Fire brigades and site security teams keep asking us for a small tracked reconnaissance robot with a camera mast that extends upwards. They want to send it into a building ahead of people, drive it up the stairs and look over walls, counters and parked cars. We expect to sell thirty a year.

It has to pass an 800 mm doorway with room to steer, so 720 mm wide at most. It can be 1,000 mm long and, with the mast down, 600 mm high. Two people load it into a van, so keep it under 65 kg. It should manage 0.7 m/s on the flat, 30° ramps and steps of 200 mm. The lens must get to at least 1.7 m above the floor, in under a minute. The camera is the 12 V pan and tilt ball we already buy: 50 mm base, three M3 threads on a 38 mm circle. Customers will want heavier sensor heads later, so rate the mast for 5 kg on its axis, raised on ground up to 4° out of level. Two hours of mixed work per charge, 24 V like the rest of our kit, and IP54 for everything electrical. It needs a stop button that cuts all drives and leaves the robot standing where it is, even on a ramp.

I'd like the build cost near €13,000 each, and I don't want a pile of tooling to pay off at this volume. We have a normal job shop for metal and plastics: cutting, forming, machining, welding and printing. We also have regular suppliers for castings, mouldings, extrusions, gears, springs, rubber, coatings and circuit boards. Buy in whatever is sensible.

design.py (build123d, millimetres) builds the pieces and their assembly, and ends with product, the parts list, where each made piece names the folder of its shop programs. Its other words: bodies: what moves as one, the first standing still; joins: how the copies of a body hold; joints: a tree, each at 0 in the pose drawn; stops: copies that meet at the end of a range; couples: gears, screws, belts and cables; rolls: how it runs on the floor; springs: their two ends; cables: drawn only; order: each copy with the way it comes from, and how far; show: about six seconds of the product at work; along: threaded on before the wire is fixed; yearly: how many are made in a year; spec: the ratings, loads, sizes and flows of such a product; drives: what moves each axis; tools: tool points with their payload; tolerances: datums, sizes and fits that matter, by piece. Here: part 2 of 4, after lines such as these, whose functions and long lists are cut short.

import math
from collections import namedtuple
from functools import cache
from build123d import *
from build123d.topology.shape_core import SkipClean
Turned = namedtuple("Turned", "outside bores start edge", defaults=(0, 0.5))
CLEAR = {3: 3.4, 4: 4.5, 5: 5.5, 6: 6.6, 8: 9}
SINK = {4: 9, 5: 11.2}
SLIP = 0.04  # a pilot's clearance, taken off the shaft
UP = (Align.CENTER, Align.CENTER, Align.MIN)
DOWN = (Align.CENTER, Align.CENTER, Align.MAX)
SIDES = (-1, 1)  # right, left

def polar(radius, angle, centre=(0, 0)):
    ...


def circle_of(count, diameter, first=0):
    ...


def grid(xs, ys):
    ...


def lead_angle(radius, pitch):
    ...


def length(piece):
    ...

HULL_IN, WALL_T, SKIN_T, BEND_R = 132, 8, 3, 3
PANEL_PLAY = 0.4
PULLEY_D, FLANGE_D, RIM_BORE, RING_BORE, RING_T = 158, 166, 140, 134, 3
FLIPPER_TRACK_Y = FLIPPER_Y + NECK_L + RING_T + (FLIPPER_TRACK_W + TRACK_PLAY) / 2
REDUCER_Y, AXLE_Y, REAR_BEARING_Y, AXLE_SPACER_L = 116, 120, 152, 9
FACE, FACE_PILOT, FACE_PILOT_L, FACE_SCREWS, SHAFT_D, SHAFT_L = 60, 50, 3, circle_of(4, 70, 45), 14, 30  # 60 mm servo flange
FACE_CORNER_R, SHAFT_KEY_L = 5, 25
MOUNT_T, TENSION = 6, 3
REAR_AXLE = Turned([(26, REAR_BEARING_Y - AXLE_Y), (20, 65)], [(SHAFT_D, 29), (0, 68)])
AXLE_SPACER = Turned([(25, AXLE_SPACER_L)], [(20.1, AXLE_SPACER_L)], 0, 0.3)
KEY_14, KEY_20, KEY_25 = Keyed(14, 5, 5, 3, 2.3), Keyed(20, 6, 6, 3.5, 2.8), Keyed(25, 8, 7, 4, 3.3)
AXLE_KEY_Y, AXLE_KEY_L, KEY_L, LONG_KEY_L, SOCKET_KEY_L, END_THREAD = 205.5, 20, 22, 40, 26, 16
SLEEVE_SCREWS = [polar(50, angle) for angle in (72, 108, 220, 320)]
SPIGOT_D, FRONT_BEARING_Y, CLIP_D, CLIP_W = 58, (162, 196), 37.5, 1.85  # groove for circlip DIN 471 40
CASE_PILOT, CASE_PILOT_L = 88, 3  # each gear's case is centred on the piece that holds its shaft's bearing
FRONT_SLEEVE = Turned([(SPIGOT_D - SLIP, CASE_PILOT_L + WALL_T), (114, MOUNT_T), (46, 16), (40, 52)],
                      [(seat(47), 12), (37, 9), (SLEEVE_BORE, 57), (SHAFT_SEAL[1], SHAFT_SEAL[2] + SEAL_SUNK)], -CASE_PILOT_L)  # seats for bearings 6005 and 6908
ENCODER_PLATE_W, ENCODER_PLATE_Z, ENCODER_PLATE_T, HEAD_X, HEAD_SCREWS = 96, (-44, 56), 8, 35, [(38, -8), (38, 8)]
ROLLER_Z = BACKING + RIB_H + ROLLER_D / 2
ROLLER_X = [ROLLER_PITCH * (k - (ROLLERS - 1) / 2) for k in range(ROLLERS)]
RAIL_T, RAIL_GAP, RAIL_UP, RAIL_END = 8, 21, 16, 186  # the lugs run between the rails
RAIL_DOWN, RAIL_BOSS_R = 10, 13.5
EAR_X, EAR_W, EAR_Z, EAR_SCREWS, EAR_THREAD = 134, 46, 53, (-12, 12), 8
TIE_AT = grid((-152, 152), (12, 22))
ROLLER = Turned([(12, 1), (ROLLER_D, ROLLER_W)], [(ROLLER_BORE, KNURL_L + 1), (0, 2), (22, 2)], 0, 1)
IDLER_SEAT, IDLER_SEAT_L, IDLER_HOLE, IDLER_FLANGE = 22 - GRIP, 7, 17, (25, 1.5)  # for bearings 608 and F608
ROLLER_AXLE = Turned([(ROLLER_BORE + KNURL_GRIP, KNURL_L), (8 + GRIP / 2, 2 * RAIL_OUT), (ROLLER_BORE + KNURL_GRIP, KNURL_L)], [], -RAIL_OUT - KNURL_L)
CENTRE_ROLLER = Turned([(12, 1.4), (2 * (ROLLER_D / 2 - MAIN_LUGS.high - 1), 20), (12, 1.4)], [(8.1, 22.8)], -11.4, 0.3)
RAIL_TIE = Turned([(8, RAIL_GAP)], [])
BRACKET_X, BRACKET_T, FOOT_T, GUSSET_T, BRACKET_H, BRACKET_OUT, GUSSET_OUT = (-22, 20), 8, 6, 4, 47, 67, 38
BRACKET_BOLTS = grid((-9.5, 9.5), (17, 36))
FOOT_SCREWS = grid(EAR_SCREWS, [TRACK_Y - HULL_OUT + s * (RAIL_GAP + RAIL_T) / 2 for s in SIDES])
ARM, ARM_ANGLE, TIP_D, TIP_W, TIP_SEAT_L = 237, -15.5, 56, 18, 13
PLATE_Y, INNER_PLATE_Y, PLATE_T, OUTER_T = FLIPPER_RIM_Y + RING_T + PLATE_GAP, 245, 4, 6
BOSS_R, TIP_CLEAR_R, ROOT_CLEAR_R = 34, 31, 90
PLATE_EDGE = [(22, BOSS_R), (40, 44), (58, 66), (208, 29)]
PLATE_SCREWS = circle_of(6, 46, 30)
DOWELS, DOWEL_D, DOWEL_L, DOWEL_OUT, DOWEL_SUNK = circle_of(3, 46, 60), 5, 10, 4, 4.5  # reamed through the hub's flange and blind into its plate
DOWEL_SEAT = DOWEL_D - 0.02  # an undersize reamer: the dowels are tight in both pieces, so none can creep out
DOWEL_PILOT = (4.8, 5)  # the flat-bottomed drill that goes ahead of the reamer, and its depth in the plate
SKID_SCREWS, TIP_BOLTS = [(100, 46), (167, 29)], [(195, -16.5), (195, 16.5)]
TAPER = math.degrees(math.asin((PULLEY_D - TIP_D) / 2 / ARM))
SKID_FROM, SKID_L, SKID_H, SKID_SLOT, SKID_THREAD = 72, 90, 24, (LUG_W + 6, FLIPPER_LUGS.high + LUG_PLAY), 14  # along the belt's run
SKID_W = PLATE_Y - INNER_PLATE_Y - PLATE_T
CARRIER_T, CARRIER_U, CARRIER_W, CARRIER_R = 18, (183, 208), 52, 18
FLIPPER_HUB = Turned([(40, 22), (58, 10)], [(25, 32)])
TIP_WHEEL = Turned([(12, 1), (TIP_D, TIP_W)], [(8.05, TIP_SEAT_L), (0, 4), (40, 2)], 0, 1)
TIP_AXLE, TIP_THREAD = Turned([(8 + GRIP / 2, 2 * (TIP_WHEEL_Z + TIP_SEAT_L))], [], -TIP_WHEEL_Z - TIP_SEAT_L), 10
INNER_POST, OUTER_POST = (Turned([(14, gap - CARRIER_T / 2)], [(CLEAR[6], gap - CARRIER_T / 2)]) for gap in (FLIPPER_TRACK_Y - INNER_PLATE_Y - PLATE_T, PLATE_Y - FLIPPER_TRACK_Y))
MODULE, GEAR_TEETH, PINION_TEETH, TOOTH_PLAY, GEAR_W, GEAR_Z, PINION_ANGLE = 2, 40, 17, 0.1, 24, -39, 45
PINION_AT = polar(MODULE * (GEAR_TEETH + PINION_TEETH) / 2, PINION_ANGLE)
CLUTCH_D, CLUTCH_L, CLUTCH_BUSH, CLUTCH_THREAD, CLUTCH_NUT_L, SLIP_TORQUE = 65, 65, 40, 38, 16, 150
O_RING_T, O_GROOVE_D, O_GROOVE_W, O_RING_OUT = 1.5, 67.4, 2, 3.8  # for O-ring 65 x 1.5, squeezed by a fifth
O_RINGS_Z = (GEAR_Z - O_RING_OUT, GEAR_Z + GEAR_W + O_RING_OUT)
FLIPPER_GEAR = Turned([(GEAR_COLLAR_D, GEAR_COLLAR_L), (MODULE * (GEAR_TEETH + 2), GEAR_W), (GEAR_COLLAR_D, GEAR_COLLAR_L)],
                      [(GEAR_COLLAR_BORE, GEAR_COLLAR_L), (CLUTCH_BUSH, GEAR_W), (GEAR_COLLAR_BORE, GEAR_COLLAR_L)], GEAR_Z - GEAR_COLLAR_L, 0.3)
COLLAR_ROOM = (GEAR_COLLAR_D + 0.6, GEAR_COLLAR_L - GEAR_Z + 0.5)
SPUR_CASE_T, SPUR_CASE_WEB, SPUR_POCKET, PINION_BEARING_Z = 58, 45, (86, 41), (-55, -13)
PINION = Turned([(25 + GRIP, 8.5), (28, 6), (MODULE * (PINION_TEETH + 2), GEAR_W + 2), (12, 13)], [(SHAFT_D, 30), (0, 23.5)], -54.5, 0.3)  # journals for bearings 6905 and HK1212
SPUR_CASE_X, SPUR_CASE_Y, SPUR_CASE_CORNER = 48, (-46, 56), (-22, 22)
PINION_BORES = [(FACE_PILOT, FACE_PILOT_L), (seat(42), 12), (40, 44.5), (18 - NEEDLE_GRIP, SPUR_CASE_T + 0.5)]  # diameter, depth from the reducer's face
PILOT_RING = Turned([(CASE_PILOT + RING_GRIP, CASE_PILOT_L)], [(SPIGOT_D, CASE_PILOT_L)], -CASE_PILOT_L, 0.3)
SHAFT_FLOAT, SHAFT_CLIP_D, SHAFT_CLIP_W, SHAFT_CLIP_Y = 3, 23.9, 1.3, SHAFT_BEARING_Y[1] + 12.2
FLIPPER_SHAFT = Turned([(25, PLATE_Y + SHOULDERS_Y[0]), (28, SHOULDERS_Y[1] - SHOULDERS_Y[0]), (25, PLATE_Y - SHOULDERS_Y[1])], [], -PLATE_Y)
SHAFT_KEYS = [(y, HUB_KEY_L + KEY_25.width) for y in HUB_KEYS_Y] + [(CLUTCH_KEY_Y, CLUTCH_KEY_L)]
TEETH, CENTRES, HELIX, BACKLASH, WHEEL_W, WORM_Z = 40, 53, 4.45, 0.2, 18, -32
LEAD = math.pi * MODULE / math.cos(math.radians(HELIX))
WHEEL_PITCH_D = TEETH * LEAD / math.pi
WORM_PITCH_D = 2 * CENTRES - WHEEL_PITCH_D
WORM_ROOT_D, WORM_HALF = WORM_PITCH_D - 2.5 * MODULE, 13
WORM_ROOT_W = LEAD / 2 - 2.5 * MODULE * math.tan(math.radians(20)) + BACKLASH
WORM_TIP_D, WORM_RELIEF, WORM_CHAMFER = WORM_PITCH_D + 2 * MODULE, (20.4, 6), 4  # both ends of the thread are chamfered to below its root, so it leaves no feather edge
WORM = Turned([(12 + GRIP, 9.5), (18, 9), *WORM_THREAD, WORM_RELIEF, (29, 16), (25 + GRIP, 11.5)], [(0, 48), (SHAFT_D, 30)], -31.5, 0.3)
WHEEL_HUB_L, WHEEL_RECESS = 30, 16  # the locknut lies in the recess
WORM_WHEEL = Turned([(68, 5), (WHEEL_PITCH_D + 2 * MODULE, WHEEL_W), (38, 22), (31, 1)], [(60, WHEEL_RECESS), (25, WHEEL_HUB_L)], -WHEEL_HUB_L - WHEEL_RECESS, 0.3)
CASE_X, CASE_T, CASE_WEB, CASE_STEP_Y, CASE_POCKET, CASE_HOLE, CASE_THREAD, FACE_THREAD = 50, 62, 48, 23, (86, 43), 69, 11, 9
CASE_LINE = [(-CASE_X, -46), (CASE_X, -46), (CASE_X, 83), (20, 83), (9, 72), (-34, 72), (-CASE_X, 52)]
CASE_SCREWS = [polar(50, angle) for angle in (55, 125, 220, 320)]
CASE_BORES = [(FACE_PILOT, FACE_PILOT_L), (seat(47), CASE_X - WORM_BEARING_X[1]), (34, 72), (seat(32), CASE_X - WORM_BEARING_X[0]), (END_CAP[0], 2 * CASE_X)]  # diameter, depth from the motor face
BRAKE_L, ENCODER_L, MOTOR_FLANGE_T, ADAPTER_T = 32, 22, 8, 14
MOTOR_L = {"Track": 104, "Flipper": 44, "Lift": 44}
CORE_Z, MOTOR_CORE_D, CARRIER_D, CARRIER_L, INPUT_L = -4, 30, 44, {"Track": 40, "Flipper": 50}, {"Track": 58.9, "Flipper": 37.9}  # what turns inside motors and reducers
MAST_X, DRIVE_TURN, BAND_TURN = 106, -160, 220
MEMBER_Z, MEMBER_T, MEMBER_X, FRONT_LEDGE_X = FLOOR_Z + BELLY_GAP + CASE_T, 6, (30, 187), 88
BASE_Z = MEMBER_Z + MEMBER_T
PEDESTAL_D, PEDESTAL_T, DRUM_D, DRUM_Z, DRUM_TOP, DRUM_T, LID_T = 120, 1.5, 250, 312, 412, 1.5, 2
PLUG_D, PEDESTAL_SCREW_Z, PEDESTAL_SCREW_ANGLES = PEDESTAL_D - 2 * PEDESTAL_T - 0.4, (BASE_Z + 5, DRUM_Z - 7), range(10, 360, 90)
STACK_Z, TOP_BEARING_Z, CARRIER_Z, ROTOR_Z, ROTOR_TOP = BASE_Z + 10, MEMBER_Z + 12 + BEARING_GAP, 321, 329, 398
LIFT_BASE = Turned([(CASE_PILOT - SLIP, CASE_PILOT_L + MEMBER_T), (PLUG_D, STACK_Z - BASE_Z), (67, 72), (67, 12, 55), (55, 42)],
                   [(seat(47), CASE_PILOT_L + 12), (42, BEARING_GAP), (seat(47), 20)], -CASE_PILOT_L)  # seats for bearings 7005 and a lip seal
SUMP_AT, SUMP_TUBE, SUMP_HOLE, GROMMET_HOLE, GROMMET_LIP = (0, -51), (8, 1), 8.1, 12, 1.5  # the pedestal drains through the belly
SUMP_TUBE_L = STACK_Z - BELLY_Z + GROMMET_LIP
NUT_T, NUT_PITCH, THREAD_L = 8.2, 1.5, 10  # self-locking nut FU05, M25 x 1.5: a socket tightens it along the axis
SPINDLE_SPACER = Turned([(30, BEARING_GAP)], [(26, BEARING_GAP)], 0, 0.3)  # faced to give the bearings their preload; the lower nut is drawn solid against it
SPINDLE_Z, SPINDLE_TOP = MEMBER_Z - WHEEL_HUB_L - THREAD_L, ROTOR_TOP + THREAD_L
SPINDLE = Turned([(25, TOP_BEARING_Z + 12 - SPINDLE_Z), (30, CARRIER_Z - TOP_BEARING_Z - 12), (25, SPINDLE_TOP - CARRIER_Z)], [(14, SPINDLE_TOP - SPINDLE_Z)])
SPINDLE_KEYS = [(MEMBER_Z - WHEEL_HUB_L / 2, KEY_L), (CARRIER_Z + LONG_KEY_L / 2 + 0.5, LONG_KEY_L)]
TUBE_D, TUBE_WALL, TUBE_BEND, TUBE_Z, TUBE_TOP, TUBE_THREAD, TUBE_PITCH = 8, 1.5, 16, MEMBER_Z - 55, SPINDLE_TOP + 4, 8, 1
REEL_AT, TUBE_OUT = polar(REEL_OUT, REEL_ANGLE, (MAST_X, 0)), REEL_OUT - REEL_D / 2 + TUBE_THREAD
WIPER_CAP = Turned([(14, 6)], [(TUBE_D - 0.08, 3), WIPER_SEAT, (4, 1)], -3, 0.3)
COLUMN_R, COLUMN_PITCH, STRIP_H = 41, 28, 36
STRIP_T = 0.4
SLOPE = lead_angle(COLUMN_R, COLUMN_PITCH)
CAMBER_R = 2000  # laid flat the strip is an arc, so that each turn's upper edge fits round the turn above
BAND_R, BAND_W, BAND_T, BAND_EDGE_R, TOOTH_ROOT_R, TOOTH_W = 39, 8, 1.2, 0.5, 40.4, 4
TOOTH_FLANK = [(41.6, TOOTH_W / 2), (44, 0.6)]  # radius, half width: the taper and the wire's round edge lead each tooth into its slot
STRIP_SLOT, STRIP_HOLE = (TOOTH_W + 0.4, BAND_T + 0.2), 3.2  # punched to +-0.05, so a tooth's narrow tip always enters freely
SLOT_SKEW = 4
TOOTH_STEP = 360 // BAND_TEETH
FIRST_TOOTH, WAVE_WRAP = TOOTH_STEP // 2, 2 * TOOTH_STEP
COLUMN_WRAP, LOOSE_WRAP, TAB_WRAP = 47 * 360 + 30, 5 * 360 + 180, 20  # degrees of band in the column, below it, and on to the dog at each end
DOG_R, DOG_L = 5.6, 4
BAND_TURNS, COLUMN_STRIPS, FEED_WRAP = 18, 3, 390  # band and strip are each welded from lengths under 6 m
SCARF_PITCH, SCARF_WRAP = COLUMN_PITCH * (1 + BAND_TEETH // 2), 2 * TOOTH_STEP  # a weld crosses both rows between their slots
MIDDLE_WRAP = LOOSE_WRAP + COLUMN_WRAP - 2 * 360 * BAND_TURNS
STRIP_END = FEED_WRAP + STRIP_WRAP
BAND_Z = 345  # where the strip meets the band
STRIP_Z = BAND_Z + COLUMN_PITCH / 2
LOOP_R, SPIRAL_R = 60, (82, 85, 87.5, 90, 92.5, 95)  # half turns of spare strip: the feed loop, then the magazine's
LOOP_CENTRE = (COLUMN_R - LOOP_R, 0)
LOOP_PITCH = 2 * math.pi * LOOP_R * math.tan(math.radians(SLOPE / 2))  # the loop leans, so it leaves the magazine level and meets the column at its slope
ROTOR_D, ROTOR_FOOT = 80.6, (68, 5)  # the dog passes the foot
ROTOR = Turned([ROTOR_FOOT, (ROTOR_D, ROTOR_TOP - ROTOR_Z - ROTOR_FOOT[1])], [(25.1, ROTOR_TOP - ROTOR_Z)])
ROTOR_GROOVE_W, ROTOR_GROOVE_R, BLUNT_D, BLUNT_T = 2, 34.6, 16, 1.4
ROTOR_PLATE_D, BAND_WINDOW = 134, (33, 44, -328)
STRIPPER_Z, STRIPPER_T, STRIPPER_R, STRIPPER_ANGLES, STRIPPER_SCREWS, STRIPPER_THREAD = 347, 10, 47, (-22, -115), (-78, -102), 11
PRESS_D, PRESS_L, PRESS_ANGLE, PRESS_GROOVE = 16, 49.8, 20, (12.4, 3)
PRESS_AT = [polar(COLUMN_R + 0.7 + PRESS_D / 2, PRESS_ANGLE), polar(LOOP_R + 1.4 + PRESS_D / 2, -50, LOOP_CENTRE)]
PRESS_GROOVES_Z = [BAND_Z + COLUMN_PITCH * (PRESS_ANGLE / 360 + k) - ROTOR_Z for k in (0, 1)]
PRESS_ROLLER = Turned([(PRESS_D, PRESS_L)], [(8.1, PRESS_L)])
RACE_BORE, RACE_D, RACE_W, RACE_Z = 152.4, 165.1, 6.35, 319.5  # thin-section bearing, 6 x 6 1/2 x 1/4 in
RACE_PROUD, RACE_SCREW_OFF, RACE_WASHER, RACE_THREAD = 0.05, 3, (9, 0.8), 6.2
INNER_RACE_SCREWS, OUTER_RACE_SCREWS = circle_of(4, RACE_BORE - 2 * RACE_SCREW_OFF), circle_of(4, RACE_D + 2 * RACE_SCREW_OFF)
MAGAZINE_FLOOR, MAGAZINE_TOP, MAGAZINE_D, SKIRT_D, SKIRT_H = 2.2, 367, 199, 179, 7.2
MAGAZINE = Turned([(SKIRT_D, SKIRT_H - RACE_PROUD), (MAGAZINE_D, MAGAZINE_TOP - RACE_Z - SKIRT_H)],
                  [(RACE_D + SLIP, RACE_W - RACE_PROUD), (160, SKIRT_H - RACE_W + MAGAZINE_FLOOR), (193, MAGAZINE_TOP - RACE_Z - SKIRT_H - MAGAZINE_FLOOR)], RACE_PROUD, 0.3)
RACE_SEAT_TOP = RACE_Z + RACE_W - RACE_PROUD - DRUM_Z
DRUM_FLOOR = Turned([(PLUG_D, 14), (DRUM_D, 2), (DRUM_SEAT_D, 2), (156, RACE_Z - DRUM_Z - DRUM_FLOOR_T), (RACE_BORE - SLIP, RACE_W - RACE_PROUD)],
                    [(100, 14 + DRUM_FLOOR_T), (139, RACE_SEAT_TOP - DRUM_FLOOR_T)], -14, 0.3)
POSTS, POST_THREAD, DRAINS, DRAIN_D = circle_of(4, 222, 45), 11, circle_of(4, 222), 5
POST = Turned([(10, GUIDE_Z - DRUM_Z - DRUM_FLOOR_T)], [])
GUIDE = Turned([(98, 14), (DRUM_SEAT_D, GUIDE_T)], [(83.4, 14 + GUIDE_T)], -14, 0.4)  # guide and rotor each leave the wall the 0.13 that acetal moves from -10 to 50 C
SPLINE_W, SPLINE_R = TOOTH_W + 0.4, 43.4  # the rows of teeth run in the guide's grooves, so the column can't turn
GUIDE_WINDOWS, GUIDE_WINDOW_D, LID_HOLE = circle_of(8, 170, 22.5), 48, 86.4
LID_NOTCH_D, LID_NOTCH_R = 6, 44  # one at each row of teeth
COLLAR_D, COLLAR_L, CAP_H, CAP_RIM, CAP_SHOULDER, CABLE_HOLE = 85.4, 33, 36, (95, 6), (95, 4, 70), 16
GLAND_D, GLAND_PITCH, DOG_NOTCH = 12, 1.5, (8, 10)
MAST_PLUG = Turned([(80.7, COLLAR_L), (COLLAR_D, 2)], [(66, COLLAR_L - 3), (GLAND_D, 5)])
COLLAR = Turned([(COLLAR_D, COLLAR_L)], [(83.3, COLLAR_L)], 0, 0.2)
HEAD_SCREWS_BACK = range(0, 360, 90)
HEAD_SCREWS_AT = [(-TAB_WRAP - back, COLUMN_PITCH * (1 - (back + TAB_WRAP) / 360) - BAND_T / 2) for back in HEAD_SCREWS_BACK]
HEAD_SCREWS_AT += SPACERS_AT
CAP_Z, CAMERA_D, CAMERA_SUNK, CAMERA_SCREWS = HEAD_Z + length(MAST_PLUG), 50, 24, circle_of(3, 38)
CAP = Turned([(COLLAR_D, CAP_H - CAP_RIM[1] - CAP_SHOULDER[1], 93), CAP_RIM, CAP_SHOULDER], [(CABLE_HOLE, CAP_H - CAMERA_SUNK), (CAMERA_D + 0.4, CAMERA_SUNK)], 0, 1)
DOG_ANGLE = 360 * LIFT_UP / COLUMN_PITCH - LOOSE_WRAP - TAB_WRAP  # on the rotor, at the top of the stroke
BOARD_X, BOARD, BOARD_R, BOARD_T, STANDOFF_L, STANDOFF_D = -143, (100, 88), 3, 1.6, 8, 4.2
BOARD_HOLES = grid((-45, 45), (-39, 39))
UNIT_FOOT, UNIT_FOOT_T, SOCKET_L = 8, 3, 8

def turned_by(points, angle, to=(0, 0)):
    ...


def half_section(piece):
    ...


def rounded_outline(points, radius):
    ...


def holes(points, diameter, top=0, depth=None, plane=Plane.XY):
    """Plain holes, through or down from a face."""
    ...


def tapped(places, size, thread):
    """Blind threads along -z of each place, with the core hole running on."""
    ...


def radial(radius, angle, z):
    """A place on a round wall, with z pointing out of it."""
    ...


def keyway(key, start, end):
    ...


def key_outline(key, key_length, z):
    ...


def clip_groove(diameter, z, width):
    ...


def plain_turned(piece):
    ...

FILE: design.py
def make_rear_axle():
    with BuildPart() as part:
        revolve(half_section(REAR_AXLE), Axis.Z)
        keyway(KEY_14, 0, SOCKET_KEY_L)
        extrude(key_outline(KEY_20, AXLE_KEY_L, AXLE_KEY_Y - AXLE_Y), KEY_20.height, mode=Mode.SUBTRACT)
        tapped([(0, 0, length(REAR_AXLE))], 8, END_THREAD)
    return part.part


def make_axle_spacer():
    return plain_turned(AXLE_SPACER)


CLIP_Z = FRONT_BEARING_Y[1] + 12 - HULL_IN


def make_front_sleeve():
    with BuildPart() as part:
        revolve(half_section(FRONT_SLEEVE), Axis.Z)
        clip_groove(CLIP_D, CLIP_Z, CLIP_W)
        holes(SLEEVE_SCREWS, CLEAR[6])
    return part.part


def make_encoder_plate():
    half, (low, high) = ENCODER_PLATE_W / 2, ENCODER_PLATE_Z
    with BuildPart() as part:
        extrude(rounded_outline([(-half, low), (half, low), (half, high), (-half, high)], 8), -ENCODER_PLATE_T)
        Hole((SPIGOT_D + PANEL_PLAY) / 2)
        holes(SLEEVE_SCREWS, 6)
        holes(HEAD_SCREWS, 3)
    return part.part


# ---- Road rollers
EAR_TOP = EAR_Z - ROLLER_Z
EAR_TAPS = [s * EAR_X + x for s in SIDES for x in EAR_SCREWS]


def make_roller_rail():
    """Lies flat, with the roller axles on y = 0 and the bearing seats upward."""
    right = [(RAIL_END, -RAIL_DOWN), (RAIL_END, RAIL_UP), (EAR_X + EAR_W / 2, RAIL_UP), (EAR_X + EAR_W / 2, EAR_TOP), (EAR_X - EAR_W / 2, EAR_TOP), (EAR_X - EAR_W / 2, RAIL_UP)]
    bar = rounded_outline(right + [(-x, y) for x, y in right[::-1]], 4)
    with BuildPart() as part:
        with BuildSketch() as outline:
            add(bar)
            with Locations(*grid(ROLLER_X, [0])):
                Circle(RAIL_BOSS_R)
            fillet([v for v in outline.vertices() if v.Y < 0 and abs(v.X) < ROLLER_X[-1] + RAIL_DOWN], 3)
        extrude(amount=RAIL_T)
        holes(grid(ROLLER_X, [0]), IDLER_HOLE)
        holes(grid(ROLLER_X, [0]), IDLER_SEAT, RAIL_T, IDLER_SEAT_L)
        holes(TIE_AT, CLEAR[4])
        tapped([Location(Plane((x, EAR_TOP, RAIL_T / 2), z_dir=(0, 1, 0))) for x in EAR_TAPS], 4, EAR_THREAD)
    return part.part


GUSSET_LINE = [(0, 0), (BRACKET_OUT, 0), (BRACKET_OUT, FOOT_T + 2), (GUSSET_OUT, BRACKET_H), (0, BRACKET_H)]
BRACKET_FILLET = 5.5


def make_bracket_a():
    """y = 0 lies on the wall and z = 0 on the rails; the gusset is at -x."""
    with BuildPart() as part:
        with BuildSketch(Plane.YZ.offset(BRACKET_X[0])):
            Polygon(*GUSSET_LINE, align=None)
        extrude(amount=BRACKET_X[1] - BRACKET_X[0])
        with BuildSketch(Plane.YZ.offset(BRACKET_X[0] + GUSSET_T)):
            with Locations((BRACKET_T, FOOT_T)):
                RectangleRounded(2 * BRACKET_OUT, 2 * BRACKET_H, BRACKET_FILLET, align=Align.MIN)
        extrude(amount=BRACKET_X[1] - BRACKET_X[0], mode=Mode.SUBTRACT)
        holes(BRACKET_BOLTS, CLEAR[6], plane=Plane.XZ)
        holes(FOOT_SCREWS, CLEAR[4])
    return part.part


def make_bracket_b():
    with BuildPart() as part:
        add(make_bracket_a())
        mirror(about=Plane.YZ, mode=Mode.REPLACE)
    return part.part


def make_roller():
    return plain_turned(ROLLER)


def make_roller_axle():
    return plain_turned(ROLLER_AXLE)


def make_centre_roller():
    return plain_turned(CENTRE_ROLLER)


def make_rail_tie():
    with BuildPart() as part:
        revolve(half_section(RAIL_TIE), Axis.Z)
        Hole(2)
    return part.part


# ---- Flippers
BOTH_SKIDS = [(u, s * v) for s in SIDES for u, v in SKID_SCREWS]


def plate_outline(inner):
    edge = [(0, BOSS_R), *PLATE_EDGE]
    with BuildSketch() as sketch:
        Polygon(*[(u, -v) for u, v in edge], *edge[::-1], align=None)
        Circle(BOSS_R)
        with Locations((ARM, 0)):
            Circle(TIP_CLEAR_R, mode=Mode.SUBTRACT)
        if inner:
            Circle(ROOT_CLEAR_R, mode=Mode.SUBTRACT)
        fillet([v for v in sketch.vertices() if v.X > 1 and abs(v.Y) > 20], 3 if inner else 6)
    return sketch.sketch


def make_flipper_plate():
    with BuildPart() as part:
        extrude(plate_outline(False), OUTER_T)
        holes([(0, 0)] + TIP_BOLTS, CLEAR[6])
        holes(PLATE_SCREWS, CLEAR[5])
        for diameter, depth in (DOWEL_PILOT, (DOWEL_SEAT, DOWEL_SUNK)):
            holes(DOWELS, diameter, depth, depth)
        with Locations(*[(u, v, OUTER_T) for u, v in BOTH_SKIDS]):
            CounterSinkHole(CLEAR[4] / 2, SINK[4] / 2, counter_sink_angle=90)
    return part.part


def make_inner_plate():
    with BuildPart() as part:
        extrude(plate_outline(True), PLATE_T)
        with Locations(*[Pos(u, v) * Rot(X=180) for u, v in BOTH_SKIDS]):
            CounterSinkHole(CLEAR[4] / 2, SINK[4] / 2, counter_sink_angle=90)
        holes(TIP_BOLTS, CLEAR[6])
    return part.part


SKID_HOLES = [(x, y - PULLEY_D / 2) for x, y in turned_by(SKID_SCREWS, TAPER)]
SKID_SLOT_Z = FLIPPER_TRACK_Y - INNER_PLATE_Y - PLATE_T


def skid(hand):
    """x runs along the belt, which slides on y = 0; its lugs pass through the slot."""
    with BuildPart() as part:
        with Locations((SKID_FROM, 0)):
            Box(SKID_L, SKID_H, SKID_W, align=(Align.MIN, Align.MAX, Align.MIN))
        with Locations((SKID_FROM, 0, SKID_SLOT_Z)):
            Box(SKID_L, SKID_SLOT[1], SKID_SLOT[0], align=(Align.MIN, Align.MAX, Align.CENTER), mode=Mode.SUBTRACT)
        tapped([Pos(x, y, z) * Rot(X=turn) for x, y in SKID_HOLES for z, turn in ((0, 180), (SKID_W, 0))], 4, SKID_THREAD)
        if hand < 0:
            mirror(about=Plane.XZ, mode=Mode.REPLACE)
    return part.part


def make_skid_a():
    return skid(1)


def make_skid_b():
    return skid(-1)


def carrier_outline():
    with BuildSketch() as sketch:
        edge = [(CARRIER_U[0], CARRIER_W / 2), (CARRIER_U[1], CARRIER_W / 2), (ARM - 12, CARRIER_R), (ARM, CARRIER_R)]
        Polygon(*[(u, -v) for u, v in edge], *edge[::-1], align=None)
        with Locations((ARM, 0)):
            Circle(CARRIER_R)
        fillet(sketch.vertices().filter_by_position(Axis.X, 0, CARRIER_U[1]), 3)
        fillet([v for v in sketch.vertices() if CARRIER_U[1] + 3 < v.X < ARM - 1], 10)
    return sketch.sketch


def make_tip_carrier():
    with BuildPart() as part:
        extrude(carrier_outline(), CARRIER_T)
        with BuildSketch():
            with Locations(*TIP_BOLTS):
                SlotCenterToCenter(2 * TENSION, CLEAR[6])
        extrude(amount=CARRIER_T, mode=Mode.SUBTRACT)
        holes([(ARM, 0)], IDLER_SEAT)
        for top in (IDLER_FLANGE[1], CARRIER_T):
            holes([(ARM, 0)], IDLER_FLANGE[0] + 0.5, top, IDLER_FLANGE[1])
    return part.part


def make_flipper_hub():
    with BuildPart() as part:
        revolve(half_section(FLIPPER_HUB), Axis.Z)
        holes(PLATE_SCREWS, 5)
        holes(DOWELS, DOWEL_SEAT)
        keyway(KEY_25, 0, length(FLIPPER_HUB))
    return part.part


def make_tip_wheel():
    with BuildPart() as part:
        revolve(half_section(TIP_WHEEL), Axis.Z)
        Hole(CLEAR[4] / 2)
    return part.part


def both_ends(piece):
    return [Pos(Z=piece.start + length(piece)), Pos(Z=piece.start) * Rot(X=180)]


def make_tip_axle():
    with BuildPart() as part:
        revolve(half_section(TIP_AXLE), Axis.Z)
        tapped(both_ends(TIP_AXLE), 4, TIP_THREAD)
    return part.part


def make_inner_post():
    return plain_turned(INNER_POST)


def make_outer_post():
    return plain_turned(OUTER_POST)


def make_flipper_shaft():
    with BuildPart() as part:
        revolve(half_section(FLIPPER_SHAFT), Axis.Z)
        for z, long in SHAFT_KEYS:
            extrude(key_outline(KEY_25, long, z), KEY_25.height, mode=Mode.SUBTRACT)
        clip_groove(SHAFT_CLIP_D, SHAFT_CLIP_Y, SHAFT_CLIP_W)
        tapped(both_ends(FLIPPER_SHAFT), 6, END_THREAD)
    return part.part


# ---- Flipper gear
REDUCER_FACE = Plane((*PINION_AT, -SPUR_CASE_T), x_dir=(*polar(1, PINION_ANGLE), 0), z_dir=(0, 0, -1))


def gear_outline(teeth, helix=0, play=0):
    """Involute teeth in the gear's plane, one of them on +x."""
    pitch_r, pressure = MODULE * teeth / 2 / math.cos(math.radians(helix)), math.atan(math.tan(math.radians(20)) / math.cos(math.radians(helix)))
    base, root, tip = pitch_r * math.cos(pressure), pitch_r - 1.25 * MODULE, pitch_r + MODULE + 0.2
    involute = lambda r: math.tan(angle := math.acos(min(base / r, 1))) - angle
    half = lambda r: math.degrees(math.pi / 2 / teeth - play / 2 / pitch_r + involute(pitch_r) - involute(r))
    with BuildSketch() as sketch:
        with BuildLine():
            for k in range(teeth):
                middle, following = 360 * k / teeth, 360 * (k + 1) / teeth
                for s in SIDES:
                    ThreePointArc(*[polar(r, middle + s * half(r)) for r in (max(base, root), pitch_r, tip)])
                    if base > root:
                        Line(polar(root, middle + s * half(root)), polar(base, middle + s * half(base)))
                Line(polar(tip, middle - half(tip)), polar(tip, middle + half(tip)))
                Line(polar(root, middle + half(root)), polar(root, following - half(root)))
        make_face()
    return sketch.sketch.face()


def make_flipper_gear():
    """Case-hardened; the clutch's linings grip its two faces, inside the sealed collars."""
    with BuildPart() as part:
        revolve(half_section(FLIPPER_GEAR), Axis.Z)
        extrude(gear_outline(GEAR_TEETH, play=TOOTH_PLAY), SPUR_CASE_T, both=True, mode=Mode.INTERSECT)
        with Locations(*[(0, 0, z) for z in O_RINGS_Z]):
            Cylinder(O_GROOVE_D / 2, O_GROOVE_W, mode=Mode.SUBTRACT)
    return part.part


def make_flipper_pinion():
    """Case-hardened, between two bearings of its own, so that the reducer's shaft carries torque only."""
    with BuildPart() as part:
        revolve(half_section(PINION), Axis.Z)
        extrude(gear_outline(PINION_TEETH, play=TOOTH_PLAY), SPUR_CASE_T, both=True, mode=Mode.INTERSECT)
        keyway(KEY_14, -SPUR_CASE_T, SHAFT_L - SPUR_CASE_T)
    return part.part


def flange_outline():
    with BuildSketch() as sketch:
        RectangleRounded(FACE, FACE, FACE_CORNER_R)
    return sketch.sketch


def spur_case_outline():
    (low, high), (left, shoulder) = SPUR_CASE_Y, SPUR_CASE_CORNER
    body = rounded_outline([(-SPUR_CASE_X, low), (SPUR_CASE_X, low), (SPUR_CASE_X, high), (left, high), (-SPUR_CASE_X, shoulder)], 6)
    with BuildSketch() as sketch:
        add(body)
        with Locations(PINION_AT):
            RectangleRounded(FACE, FACE, FACE_CORNER_R, rotation=PINION_ANGLE)
        fillet(sketch.vertices().sort_by_distance(PINION_AT)[:2], 12)
    return sketch.sketch


def make_flipper_gearcase():
    with BuildPart() as part:
        extrude(spur_case_outline(), -SPUR_CASE_WEB)
        extrude(REDUCER_FACE * flange_outline(), SPUR_CASE_WEB - SPUR_CASE_T)
        holes([(0, 0)], CASE_PILOT, 0, CASE_PILOT_L)
        holes([(0, 0)], SPUR_POCKET[0], 0, SPUR_POCKET[1])
        holes([(0, 0)], COLLAR_ROOM[0], 0, COLLAR_ROOM[1])
        holes([(0, 0)], CLUTCH_D + 1)
        for diameter, depth in PINION_BORES:
            holes([(0, 0)], diameter, 0, depth, REDUCER_FACE)
        tapped(SLEEVE_SCREWS, 6, CASE_THREAD)
        tapped([Location(REDUCER_FACE) * Pos(x, y) for x, y in FACE_SCREWS], 5, FACE_THREAD)
    return part.part


def make_pilot_ring():
    """Pressed into the gearcase behind the gear; the sleeve's spigot enters it."""
    return plain_turned(PILOT_RING)


# ---- Worm gear
MOTOR_FACE = Plane((CASE_X, CENTRES, WORM_Z), x_dir=(0, -1, 0), z_dir=(1, 0, 0))


def case_outline():
    with BuildSketch() as sketch:
        Polygon(*CASE_LINE, align=None)
        fillet(sketch.vertices().sort_by_distance(CASE_LINE[4])[0], 12)
        fillet([sketch.vertices().sort_by_distance(corner)[0] for corner in CASE_LINE[:4] + CASE_LINE[5:]], 3)
    return sketch.sketch


def make_gearcase():
    with BuildPart() as part:
        extrude(case_outline(), -CASE_T)
        with Locations((0, CASE_STEP_Y, -CASE_WEB)):
            Box(4 * CASE_X, 2 * CASE_X, CASE_T, align=(Align.CENTER, Align.MAX, Align.MAX), mode=Mode.SUBTRACT)
        holes([(0, 0)], CASE_PILOT, 0, CASE_PILOT_L + 0.5)
        holes([(0, 0)], CASE_POCKET[0], 0, CASE_POCKET[1])
        holes([(0, 0)], CASE_HOLE)
        for diameter, depth in CASE_BORES:
            holes([(0, 0)], diameter, 0, depth, MOTOR_FACE)
        tapped(CASE_SCREWS, 6, CASE_THREAD)
        tapped([Location(MOTOR_FACE) * Pos(x, y) for x, y in FACE_SCREWS], 5, FACE_THREAD)
    return part.part


def cut_helix(section, lead, first, last):
    """A right-hand groove, turn by turn; section is (radius, z) on the +x side."""
    with BuildPart() as turn:
        with BuildSketch(Plane.XZ):
            Polygon(*section, align=None)
        sweep(path=Edge.make_helix(lead, lead, section[0][0], center=(0, 0, section[0][1])), is_frenet=True)
    for k in range(first, last):
        with Locations((0, 0, k * lead)):
            add(turn.part, mode=Mode.SUBTRACT)


def make_worm():
    root, depth = WORM_ROOT_D / 2, 2.5 * MODULE
    flank = depth * math.tan(math.radians(20))
    with BuildPart() as thread:
        revolve(half_section(WORM).rotate(Axis.Z, 90), Axis.Z)
        Cylinder(WORM_TIP_D, 2 * WORM_HALF, mode=Mode.INTERSECT)
        cut_helix([(root, -WORM_ROOT_W / 2), (root + depth, -WORM_ROOT_W / 2 - flank), (root + depth, WORM_ROOT_W / 2 + flank), (root, WORM_ROOT_W / 2)], LEAD, -3, 3)
    with BuildPart() as part:
        revolve(half_section(WORM), Axis.Z)
        Cylinder(WORM_PITCH_D, 2 * WORM_HALF, mode=Mode.SUBTRACT)
        add(thread.part)
        keyway(KEY_14, CASE_X - SHAFT_L, CASE_X)
    return part.part


def make_worm_wheel():
    span = 4 - 2 * WORM_Z
    twist = math.degrees(span * math.tan(math.radians(HELIX)) / (WHEEL_PITCH_D / 2))
    teeth = Solid.extrude_linear_with_rotation(Pos(Z=WORM_Z - span / 2) * Rot(Z=-twist / 2) * gear_outline(TEETH, HELIX), (0, 0, 0), (0, 0, span), twist)
    with BuildPart() as part:
        revolve(half_section(WORM_WHEEL), Axis.Z)
        add(teeth, mode=Mode.INTERSECT)
        keyway(KEY_25, -WHEEL_HUB_L, 0)
    return part.part


# ---- Lift: z is the mast's axis
BASE_TAPS, BASE_THREAD = [radial(PLUG_D / 2, angle, PEDESTAL_SCREW_Z[0] - MEMBER_Z) for angle in PEDESTAL_SCREW_ANGLES], 8


def make_lift_base():
    """The toothed band's free end stacks up on its flange, round the hub."""
    with BuildPart() as part:
        revolve(half_section(LIFT_BASE), Axis.Z)
        holes(CASE_SCREWS, CLEAR[6])
        holes([SUMP_AT], SUMP_HOLE)
        tapped(BASE_TAPS, 4, BASE_THREAD)
    return part.part


def make_drain_tube():
    with BuildPart() as part:
        Cylinder(SUMP_TUBE[0] / 2, SUMP_TUBE_L, align=UP)
        Hole(SUMP_TUBE[0] / 2 - SUMP_TUBE[1])
    return part.part


def make_cable_tube():
    """Its foot, along x, is screwed into the reel; the lead slides in its smooth bore and leaves it straight upward."""
    with BuildPart() as part:
        with BuildLine() as path:
            FilletPolyline((0, 0, TUBE_TOP - TUBE_Z), (0, 0, 0), (TUBE_OUT, 0, 0), radius=TUBE_BEND)
        with BuildSketch(Plane.XY.offset(TUBE_TOP - TUBE_Z)):
            Circle(TUBE_D / 2)
            Circle(TUBE_D / 2 - TUBE_WALL, mode=Mode.SUBTRACT)
        sweep(path=path.wire())
    return part.part

def make_wiper_cap():
    """Keeps the water that runs down the camera's lead out of the cable tube."""
    return plain_turned(WIPER_CAP)


def make_spindle():
    with BuildPart() as part:
        revolve(half_section(SPINDLE), Axis.Z)
        for z, long in SPINDLE_KEYS:
            extrude(key_outline(KEY_25, long, z - SPINDLE_Z), KEY_25.height, mode=Mode.SUBTRACT)
    return part.part


def make_spindle_spacer():
    return plain_turned(SPINDLE_SPACER)


def make_pedestal():
    with BuildPart() as part:
        Cylinder(PEDESTAL_D / 2, DRUM_Z - BASE_Z, align=UP)
        Hole(PEDESTAL_D / 2 - PEDESTAL_T)
        with Locations(*[radial(PEDESTAL_D / 2, angle, z - BASE_Z) for z in PEDESTAL_SCREW_Z for angle in PEDESTAL_SCREW_ANGLES]):
            Hole(CLEAR[4] / 2, 2 * PEDESTAL_T)
    return part.part


FLOOR_TAPS = [radial(PLUG_D / 2, angle, PEDESTAL_SCREW_Z[1] - DRUM_Z) for angle in PEDESTAL_SCREW_ANGLES]


def make_drum_floor():
    with BuildPart() as part:
        revolve(half_section(DRUM_FLOOR), Axis.Z)
        holes(POSTS, CLEAR[4])
        holes(DRAINS, DRAIN_D)
        tapped([(x, y, RACE_SEAT_TOP) for x, y in INNER_RACE_SCREWS], 3, RACE_THREAD)
        with Locations(*FLOOR_TAPS):
            Hole(2, 10)
    return part.part


DRUM_WALL_Z = DRUM_Z + DRUM_FLOOR.outside[1][1]
DRUM_WALL_H = DRUM_TOP - LID_T - DRUM_WALL_Z


def make_drum_wall():
    with BuildPart() as part:
        Cylinder(DRUM_D / 2, DRUM_WALL_H, align=UP)
        Hole(DRUM_D / 2 - DRUM_T)
    return part.part


SPLINE_ANGLES = [angle + BAND_TURN - DRIVE_TURN for angle in range(FIRST_TOOTH, 360, TOOTH_STEP)]


def make_drum_lid():
    with BuildPart() as part:
        Cylinder(DRUM_D / 2, LID_T, align=UP)
        Hole(LID_HOLE / 2)
        holes([polar(LID_NOTCH_R, angle) for angle in SPLINE_ANGLES], LID_NOTCH_D)
        holes(POSTS, 4)
    return part.part


def make_column_guide():
    with BuildPart() as part:
        revolve(half_section(GUIDE), Axis.Z)
        holes(POSTS, CLEAR[4])
        holes(GUIDE_WINDOWS, GUIDE_WINDOW_D)
        with Locations(*[Rot(Z=angle) for angle in SPLINE_ANGLES]):
            Box(SPLINE_R, SPLINE_W, 2 * length(GUIDE), align=(Align.MIN, Align.CENTER, Align.CENTER), mode=Mode.SUBTRACT)
    return part.part


def make_drum_post():
    with BuildPart() as part:
        revolve(half_section(POST), Axis.Z)
        tapped(both_ends(POST), 4, POST_THREAD)
    return part.part


def teeth_between(start, end):
    return [FIRST_TOOTH + TOOTH_STEP * k for k in range(math.floor((start - FIRST_TOOTH) / TOOTH_STEP) + 1, math.ceil((end - FIRST_TOOTH) / TOOTH_STEP))]


def strip_lean(radius, pitch):
    """Its camber makes the strip a slight cone wherever it is coiled."""
    return math.degrees(math.asin((radius + (pitch / 2 / math.pi) ** 2 / radius) / CAMBER_R))


def on_coil(radius, pitch, angle=0):
    """A place on the middle of a coiled strip: x points outward, y along it."""
    return Pos(Z=pitch * angle / 360) * Rot(Z=angle) * Pos(X=radius) * Rot(X=lead_angle(radius, pitch)) * Rot(Y=strip_lean(radius, pitch))


def turn_length(radius, pitch):
    return math.hypot(2 * math.pi * radius, pitch)


@cache
def half_turns():
    """From the feed point back into the magazine: axis, radius, pitch, and where each starts and ends in degrees of column."""
    place, start, found = on_coil(COLUMN_R, COLUMN_PITCH), 0, []
    for radius, pitch in [(LOOP_R, LOOP_PITCH), *grid(SPIRAL_R, [0])]:
        axis, end = place * on_coil(radius, pitch).inverse(), start - 180 * turn_length(radius, pitch) / turn_length(COLUMN_R, COLUMN_PITCH)
        found.append((axis, radius, pitch, start, end))
        place, start = axis * on_coil(radius, pitch, -180), end
    return found


def on_strip(angle, height=0):
    """A place on the strip, so many degrees of column past the feed point and so far above its middle."""
    across = Pos(0, *polar(height, 90 - SLOPE))
    if angle >= 0:
        return on_coil(COLUMN_R, COLUMN_PITCH, angle) * across
    axis, radius, pitch, start, end = next((turn for turn in half_turns() if angle >= turn[-1]), half_turns()[-1])
    return axis * on_coil(radius, pitch, -180 * (angle - start) / (end - start)) * across


SPARE_END = half_turns()[-1][-1]
ANCHOR_HOLE = (teeth_between(SPARE_END + FIRST_TOOTH, 0)[0], 0)
HEAD_HOLES = [(STRIP_END - back, COLUMN_PITCH / 2) for back in HEAD_SCREWS_BACK]
ANCHOR = on_strip(*ANCHOR_HOLE).position
ANCHOR_ANGLE, ANCHOR_Z = math.degrees(math.atan2(ANCHOR.Y, ANCHOR.X)), STRIP_Z + ANCHOR.Z


def make_magazine():
    """Turns on a ball bearing; the hole in the strip's end hooks over the tip of a screw in its wall."""
    with BuildPart() as part:
        revolve(half_section(MAGAZINE), Axis.Z)
        tapped([Pos(x, y, RACE_PROUD) * Rot(X=180) for x, y in OUTER_RACE_SCREWS], 3, RACE_THREAD)
        with Locations(radial(MAGAZINE_D / 2, ANCHOR_ANGLE, ANCHOR_Z - RACE_Z)):
            Hole(1.5, 8)
    return part.part


BLUNT_AT = [polar(COLUMN_R, 360 * (z - BAND_Z + s * ROTOR_GROOVE_W / 2) / COLUMN_PITCH + 6 * s) for z, s in ((ROTOR_Z + ROTOR_FOOT[1], 1), (ROTOR_TOP, -1))]
BLUNT_DEPTHS = (ROTOR_FOOT[1] + BLUNT_T, BLUNT_T)
STRIPPER_TAPS = [radial(ROTOR_D / 2, angle, STRIPPER_Z + STRIPPER_T / 2 - ROTOR_Z) for angle in STRIPPER_SCREWS]


def make_rotor():
    """The toothed band rides in the groove, whose feather edges are cut back at both ends."""
    middle, outside = BAND_Z - ROTOR_Z, COLUMN_R + 1
    low, high = middle - ROTOR_GROOVE_W / 2, middle + ROTOR_GROOVE_W / 2
    with BuildPart() as part:
        revolve(half_section(ROTOR), Axis.Z)
        cut_helix([(ROTOR_GROOVE_R, low), (outside, low), (outside, high), (ROTOR_GROOVE_R, high)], COLUMN_PITCH, -1, 3)
        for at, top, depth in zip(BLUNT_AT, (BLUNT_DEPTHS[0], length(ROTOR)), BLUNT_DEPTHS):
            holes([at], BLUNT_D, top, depth)
        keyway(KEY_25, 0, length(ROTOR))
        tapped(STRIPPER_TAPS, 4, STRIPPER_THREAD)
    return part.part


def stripper_outline():
    with BuildSketch() as sketch:
        Polygon((0, 0), *[polar(2 * STRIPPER_R, angle) for angle in STRIPPER_ANGLES[::-1]], align=None)
        Circle(STRIPPER_R, mode=Mode.INTERSECT)
        with Locations(LOOP_CENTRE):
            Circle(LOOP_R - 0.8, mode=Mode.INTERSECT)
        Circle(ROTOR_D / 2, mode=Mode.SUBTRACT)
    return sketch.sketch


STRIPPER_HOLES = [radial(STRIPPER_R, angle, STRIPPER_T / 2) for angle in STRIPPER_SCREWS]


def make_stripper():
    """A wedge on the rotor, between the rows of teeth: as the mast comes down it peels the strip off them."""
    with BuildPart() as part:
        extrude(stripper_outline(), STRIPPER_T)
        with Locations(*STRIPPER_HOLES):
            Hole(CLEAR[4] / 2)
    return part.part


def make_rotor_plate():
    """Carries the rollers. The toothed band climbs through its window, whose square end stops against the band's dog at the top of the stroke."""
    inside, outside, start = BAND_WINDOW
    with BuildPart() as part:
        with BuildSketch():
            Circle(ROTOR_PLATE_D / 2)
            with BuildLine(mode=Mode.PRIVATE) as middle:
                CenterArc((0, 0), (inside + outside) / 2, start, DOG_ANGLE - start)
            SlotArc(middle.edge(), outside - inside, mode=Mode.SUBTRACT)
            with Locations(Rot(Z=DOG_ANGLE) * Pos(BAND_R, BAND_T / 2 - DOG_R)):
                Rectangle(2 * BAND_W, 2 * BAND_W, align=(Align.CENTER, Align.MIN))
            Circle(KEY_25.shaft / 2 + 0.15, mode=Mode.SUBTRACT)
            Rectangle(KEY_25.shaft / 2 + KEY_25.hub + 0.2, KEY_25.width + 0.2, align=(Align.MIN, Align.CENTER), mode=Mode.SUBTRACT)
        extrude(amount=ROTOR_Z - CARRIER_Z)
        holes(PRESS_AT, 6)
    return part.part


def make_press_roller():
    """Its two grooves let the teeth pass."""
    with BuildPart() as part:
        revolve(half_section(PRESS_ROLLER), Axis.Z)
        with BuildSketch(Plane.XZ):
            with Locations(*[(PRESS_GROOVE[0] / 2, z) for z in PRESS_GROOVES_Z]):
                Rectangle(PRESS_D, PRESS_GROOVE[1], align=(Align.MIN, Align.CENTER))
        revolve(axis=Axis.Z, mode=Mode.SUBTRACT)
    return part.part


def band_section(radius, width, height, lean=0):
    with BuildSketch(Plane.XZ) as sketch:
        with Locations((radius, 0)):
            Rectangle(width, height, rotation=-lean)
    return sketch.sketch


def rise(angle):
    return COLUMN_PITCH * angle / 360


def screwed(angle):
    return Pos(Z=rise(angle)) * Rot(Z=angle)


def joined(lengths):
    """One band from lengths that meet end to end."""
    with SkipClean():
        return lengths[0].fuse(*lengths[1:], glue=True, tol=0.001)


def coil(piece, count, wrap=360):
    """So many equal lengths, one after the other."""
    if count == 1:
        return piece
    half = coil(piece, count // 2, wrap)
    return joined([half, screwed(wrap * (count // 2)) * half, *[screwed(wrap * (count - 1)) * piece] * (count % 2)])


@cache
def tooth_pattern():
    """What the broach leaves, seen along the column."""
    with BuildSketch() as sketch:
        Circle(TOOTH_ROOT_R)
        flank = [(BAND_R, TOOTH_W / 2), *TOOTH_FLANK]
        with Locations(*[Rot(Z=angle) for angle in teeth_between(0, 360)]):
            Polygon(*[(r, -half) for r, half in flank], *flank[::-1], align=None)
    return sketch.sketch


def wire_section():
    with BuildSketch(Plane.XZ) as sketch:
        with Locations((BAND_R, 0)):
            RectangleRounded(BAND_W, BAND_T, BAND_EDGE_R)
    return sketch.sketch


def cut_teeth(start):
    extrude(tooth_pattern().rotate(Axis.Z, -start), 2 * COLUMN_PITCH, both=True, mode=Mode.INTERSECT)


def band_length(start, wrap):
    with BuildPart() as part:
        sweep(wire_section(), Edge.make_helix(COLUMN_PITCH, rise(wrap), BAND_R), is_frenet=True)
        cut_teeth(start)
    return screwed(start) * part.part


def band_dog():
    with BuildPart() as part:
        revolve(wire_section(), Axis((0, 0, -DOG_R), (1, 0, 0)), 90)
        extrude(part.faces().sort_by(Axis.Z)[0], DOG_L)
        cut_teeth(-TAB_WRAP)
    return screwed(-TAB_WRAP) * part.part


def make_end_band():
    """An edge-wound stainless helix, teeth outward, whose end is bent down to a dog."""
    lengths = [band_dog(), band_length(-TAB_WRAP, TAB_WRAP), coil(band_length(0, 360), BAND_TURNS)]
    with BuildPart() as part:
        add(joined(lengths), clean=False)
    return part.part


def make_middle_band():
    turns, rest = divmod(MIDDLE_WRAP, 360)
    lengths = [coil(band_length(0, 360), turns), band_length(360 * turns, rest)]
    with BuildPart() as part:
        add(joined(lengths), clean=False)
    return part.part


def strip_slots(start, end, scarfed=False):
    """Angle and height of the slots along both edges of the strip; a scarf sets the rows off by a tooth each."""
    return [(angle + s * TOOTH_STEP * scarfed, s * COLUMN_PITCH / 2) for angle in teeth_between(start, end) for s in SIDES]


def slot_skew(angle):
    """The same in both turns that lap on a tooth."""
    return SLOT_SKEW * SIDES[angle // TOOTH_STEP % 2]


def pierce_strip(start, end):
    with BuildPart() as punch:
        with BuildSketch(Plane.YZ.offset(-1)):
            SlotCenterToCenter(*STRIP_SLOT)
        extrude(amount=2)
    with Locations(*[on_strip(angle, height) * Rot(X=slot_skew(angle)) for angle, height in strip_slots(start, end)]):
        add(punch.part, mode=Mode.SUBTRACT)


def drill_strip(round_holes):
    for at in round_holes:
        with Locations(on_strip(*at)):
            Cylinder(STRIP_HOLE / 2, 2, rotation=(0, 90, 0), mode=Mode.SUBTRACT)


def strip_section():
    return band_section(COLUMN_R, STRIP_T, STRIP_H, strip_lean(COLUMN_R, COLUMN_PITCH))


def strip_wave(start, wrap=WAVE_WRAP):
    section, path = screwed(start) * strip_section(), screwed(start) * Edge.make_helix(COLUMN_PITCH, rise(wrap), COLUMN_R)
    with BuildPart() as part:
        sweep(section, path, is_frenet=True)
        pierce_strip(start, start + wrap)
    return part.part


def strip_length(start, end, round_holes=()):
    waves, rest = divmod(end - start, WAVE_WRAP)
    whole = coil(strip_wave(start), waves, WAVE_WRAP)
    if rest:
        whole = joined([whole, strip_wave(end - rest, rest)])
    with BuildPart() as part:
        add(whole, clean=False)
        drill_strip(round_holes)
    return part.part


def scarfed_end(middle, waste, round_holes=()):
    """Lengths are welded on a long slant, so that no cross-section is soft; waste is +1 at a lower end and -1 at an upper one."""
    with BuildPart() as cutter:
        sweep(band_section(COLUMN_R, 4, 2 * STRIP_H), Edge.make_helix(SCARF_PITCH, SCARF_PITCH / 2, COLUMN_R), is_frenet=True)
    with BuildPart() as part:
        add(strip_length(middle - SCARF_WRAP, middle + SCARF_WRAP, round_holes))
        add(screwed(middle) * Pos(Z=waste * STRIP_H - SCARF_PITCH / 4) * Rot(Z=-90) * cutter.part, mode=Mode.SUBTRACT)
    return part.part


def make_column_strip():
    """The column's wall: each turn laps the one above. Only the top length uses its round holes, for the head's screws."""
    lengths = [scarfed_end(FEED_WRAP, 1), strip_length(FEED_WRAP + SCARF_WRAP, STRIP_END - 360), strip_length(STRIP_END - 360, STRIP_END - SCARF_WRAP, HEAD_HOLES[1:]),
               scarfed_end(STRIP_END, -1, HEAD_HOLES[:1])]
    with BuildPart() as part:
        add(joined(lengths), clean=False)
    return part.part


def stored_length(start, end, sections=18):
    section = on_strip(0).inverse() * strip_section().face()
    with BuildPart() as part:
        loft([on_strip(start + (end - start) * k / sections) * section for k in range(sections + 1)])
        pierce_strip(max(end, ANCHOR_HOLE[0]), start)
        drill_strip([ANCHOR_HOLE] * (end == SPARE_END))
    return part.part


def make_spare_strip():
    """The column's lowest turn, the loop that climbs to it, and what is left in the magazine."""
    lengths = [scarfed_end(FEED_WRAP, -1), strip_length(0, FEED_WRAP - SCARF_WRAP), *[stored_length(start, end) for *_, start, end in half_turns()]]
    with BuildPart() as part:
        add(joined(lengths), clean=False)
    return part.part


def make_mast_plug():
    """The band's upper dog lies in its notch."""
    with BuildPart() as part:
        revolve(half_section(MAST_PLUG), Axis.Z)
        holes(CAMERA_SCREWS, CLEAR[3])
        Box(COLLAR_D, *DOG_NOTCH, align=Align.MIN, mode=Mode.SUBTRACT)
        with Locations(*[radial(COLUMN_R, angle, z) for angle, z in HEAD_SCREWS_AT]):
            Hole(1.5, 10)
    return part.part


def make_mast_collar():
    with BuildPart() as part:
        revolve(half_section(COLLAR), Axis.Z)
        with Locations(*[radial(COLLAR_D / 2, angle, z) for angle, z in HEAD_SCREWS_AT]):
            Hole(CLEAR[3] / 2, 3)
    return part.part


def make_cap():
    with BuildPart() as part:
        revolve(half_section(CAP), Axis.Z)
        holes(CAMERA_SCREWS, CLEAR[3])
    return part.part


def make_control_board():
    with BuildPart() as part:
        with BuildSketch():
            RectangleRounded(*BOARD, BOARD_R)
        extrude(amount=BOARD_T)
        holes(BOARD_HOLES, 3.2)
    return part.part


# ---- Standard parts
HEADS = {"ISO4762": {3: (5.5, 3), 4: (7, 4), 5: (8.5, 5), 6: (10, 6)}, "ISO7380": {3: (5.7, 1.65), 4: (7.6, 2.2), 5: (9.5, 2.75), 6: (10.5, 3.3), 8: (14, 4.4)},
         "ISO10642": {4: (8.96, 2.48), 5: (11.2, 3.1)}}
SCREWS = {
    "Ring screw": ("ISO7380", 4, 10), "Rear hub screw": ("ISO7380", 6, 12), "Front hub screw": ("ISO4762", 6, 16), "Cup screw": ("ISO4762", 5, 16),
    "Axle screw": ("ISO7380", 8, 16), "Housing screw": ("ISO4762", 6, 14), "Reducer screw": ("ISO4762", 5, 40),
    "Draw screw": ("ISO7380", 5, 25), "Sleeve screw": ("ISO4762", 6, 22), "Motor screw": ("ISO4762", 5, 16), "Bracket bolt": ("ISO4762", 6, 16),
    "Rail screw": ("ISO7380", 4, 12), "Tie screw": ("ISO7380", 4, 16), "Plate screw": ("ISO7380", 5, 16), "Shaft screw": ("ISO7380", 6, 16),
    "Skid screw": ("ISO10642", 4, 16), "Tip bolt": ("ISO4762", 6, 80), "Tip screw": ("ISO7380", 4, 12), "Sensor screw": ("ISO4762", 3, 16),
    "Base screw": ("ISO4762", 6, 25), "Member screw": ("ISO10642", 5, 16), "Tray screw": ("ISO7380", 5, 12), "Unit screw": ("ISO4762", 3, 6),
    "Board screw": ("ISO7380", 3, 6), "Deck screw": ("ISO10642", 4, 12), "Blanking screw": ("ISO7380", 4, 4), "Corner screw": ("ISO7380", 4, 8),
    "Pedestal screw": ("ISO7380", 4, 8), "Post screw": ("ISO7380", 4, 12), "Anchor screw": ("ISO7380", 3, 6), "Collar screw": ("ISO4762", 3, 8),
    "Camera screw": ("ISO4762", 3, 22), "Gearhead screw": ("ISO7380", 5, 16), "Stripper screw": ("ISO7380", 4, 16), "Reel screw": ("ISO10642", 4, 12)}
BEARINGS = {"608": (8, 22, 7), "6004": (20, 42, 12), "6005": (25, 47, 12), "7005": (25, 47, 12), "7201": (12, 32, 10), "6908": (40, 62, 12),
            "6905": (25, 42, 9), "race": (RACE_BORE, RACE_D, RACE_W)}


@cache
def screw(name):
    standard, size, shank = SCREWS[name]
    across, high = HEADS[standard][size]
    with BuildPart() as part:
        Cylinder(size / 2, shank, align=DOWN)
        if standard == "ISO10642":
            Cone(size / 2, across / 2, high, align=DOWN)
        else:
            Cylinder(across / 2, high, align=UP)
            chamfer(part.edges().sort_by(Axis.Z)[-1], high * (0.6 if standard == "ISO7380" else 0.1))
        with BuildSketch(part.faces().sort_by(Axis.Z)[-1]):
            RegularPolygon(0.3 * size, 6, major_radius=False)
        extrude(amount=-0.4 * size, mode=Mode.SUBTRACT)
    return part.part


@cache
def ring(bore, outside, width):
    with BuildPart() as part:
        Cylinder(outside / 2, width, align=UP)
        if bore:
            Hole(bore / 2)
    return part.part


def inner_ring(number):
    bore, outside, width = BEARINGS[number]
    return ring(bore, bore + 0.32 * (outside - bore), width)


def outer_ring(number):
    bore, outside, width = BEARINGS[number]
    return ring(bore + 0.32 * (outside - bore) + 0.5, outside, width)


def flanged_ring():
    """The outer ring of a bearing F608."""
    with BuildPart() as part:
        add(outer_ring("608"))
        with Locations((0, 0, IDLER_SEAT_L - IDLER_FLANGE[1])):
            add(ring(IDLER_HOLE, *IDLER_FLANGE))
    return part.part


def parallel_key(key, key_length):
    with BuildPart() as part:
        extrude(key_outline(key, key_length, 0), key.height)
    return part.part


def square_ended_key(key, key_length):
    with BuildPart() as part:
        with Locations((key.shaft / 2 - key.sunk, 0)):
            Box(key.height, key.width, key_length, align=(Align.MIN, Align.CENTER, Align.CENTER))
    return part.part


def hex_nut(size, across, high):
    with BuildPart() as part:
        with BuildSketch():
            RegularPolygon(across / 2, 6, major_radius=False)
        extrude(amount=high)
        Hole(size / 2)
    return part.part


def insert_nut():
    with BuildPart() as part:
        add(hex_nut(6, 10, 5.2))
        add(ring(6, 9.4, 7))
    return part.part


def race_screw():
    """z = 0 is the underside of its captive washer."""
    with BuildPart() as part:
        add(ring(0, *RACE_WASHER))
        with Locations((0, 0, RACE_WASHER[1])):
            add(screw("Anchor screw"))
    return part.part


def o_ring(bore, thick):
    with BuildPart() as part:
        Torus((bore + thick) / 2, thick / 2)
    return part.part


def locknut():
    with BuildPart() as part:
        Cylinder(19, NUT_T, align=UP)
        Hole(12.5)
        with PolarLocations(19, 4):
            Box(4, 5, NUT_T, align=UP, mode=Mode.SUBTRACT)
    return part.part


def circlip(groove, outside, thickness):
    with BuildPart() as part:
        add(ring(groove, outside, thickness))
        Box(groove, 4, 4, align=(Align.MIN, Align.CENTER, Align.CENTER), mode=Mode.SUBTRACT)
    return part.part


def gland():
    with BuildPart() as part:
        add(hex_nut(GLAND_D - 1, 15, 3.5))
        add(stack((GLAND_D, 13.5), (16.7, 11), (16, 5.5, 12), start=-8, bore=3.6))
    return part.part


def stack(*steps, start=0, bore=0):
    """A bought part of round steps (diameter, length)."""
    return plain_turned(Turned(steps, [(bore, sum(step[1] for step in steps))], start, 0.2))


def servo_block(top, bottom):
    """A length of 60 mm frame, with the corners scalloped for the flange screws."""
    with BuildPart() as part:
        with BuildSketch(Plane.XY.offset(bottom)):
            Rectangle(FACE, FACE)
            with Locations(*circle_of(4, 78, 45)):
                Circle(9.5, mode=Mode.SUBTRACT)
        extrude(amount=top - bottom)
    return part.part


def servo_pilot():
    with BuildPart() as part:
        Cylinder(FACE_PILOT / 2 - SLIP / 2, FACE_PILOT_L, align=UP)
        holes([(0, 0)], 36, FACE_PILOT_L, 1)
    return part.part


def core_room(diameter, long):
    holes([(0, 0)], SHAFT_D + 0.1, FACE_PILOT_L, FACE_PILOT_L - CORE_Z)
    holes([(0, 0)], diameter + 0.4, CORE_Z + 0.1, long + 0.2)


def core_length(axis):
    return MOTOR_L[axis] + 2 * CORE_Z


def motor_case(axis):
    """z = 0 is the mounting face; the shaft points up."""
    with BuildPart() as part:
        add(servo_block(-MOTOR_FLANGE_T, -MOTOR_L[axis]))
        extrude(flange_outline(), -MOTOR_FLANGE_T)
        add(servo_pilot())
        holes(FACE_SCREWS, CLEAR[5], 0, MOTOR_FLANGE_T)
        core_room(MOTOR_CORE_D, core_length(axis))
    return part.part


def keyed_shaft(diameter, long):
    """A motor's rotor or a reducer's planet carrier, with its shaft."""
    with BuildPart() as part:
        with Locations((0, 0, CORE_Z)):
            Cylinder(SHAFT_D / 2, SHAFT_L - CORE_Z, align=UP)
            Cylinder(diameter / 2, long, align=DOWN)
        extrude(key_outline(KEY_14, SHAFT_KEY_L, SHAFT_L - SHAFT_KEY_L / 2 - 1), KEY_14.height)
    return part.part


def motor_rotor(axis):
    return keyed_shaft(MOTOR_CORE_D, core_length(axis))


def reducer_output(axis):
    return keyed_shaft(CARRIER_D, CARRIER_L[axis])


def motor_end(depth, socket_d):
    """Brake or encoder on the motor's back, with its socket toward +x."""
    with BuildPart() as part:
        add(servo_block(0, -depth))
        with Locations(radial(FACE / 2, 0, -depth / 2)):
            Cylinder(socket_d / 2, SOCKET_L, align=UP)
    return part.part


def motor_seat(face, axis):
    """Pilot and input bore of a reducer, under a face whose z points to the motor."""
    holes([(0, 0)], FACE_PILOT, 0, FACE_PILOT_L, face)
    holes([(0, 0)], 24.2, 0, INPUT_L[axis] + 0.1, face)


def reducer_input(axis):
    """The clamping hub on the motor's shaft, in the motor's coordinates."""
    with BuildPart() as part:
        with Locations((0, 0, INPUT_L[axis])):
            Cylinder(12, INPUT_L[axis] - FACE_PILOT_L - 0.5, align=DOWN)
        holes([(0, 0)], SHAFT_D, SHAFT_L, SHAFT_L)
        keyway(KEY_14, 0, SHAFT_L)
    return part.part
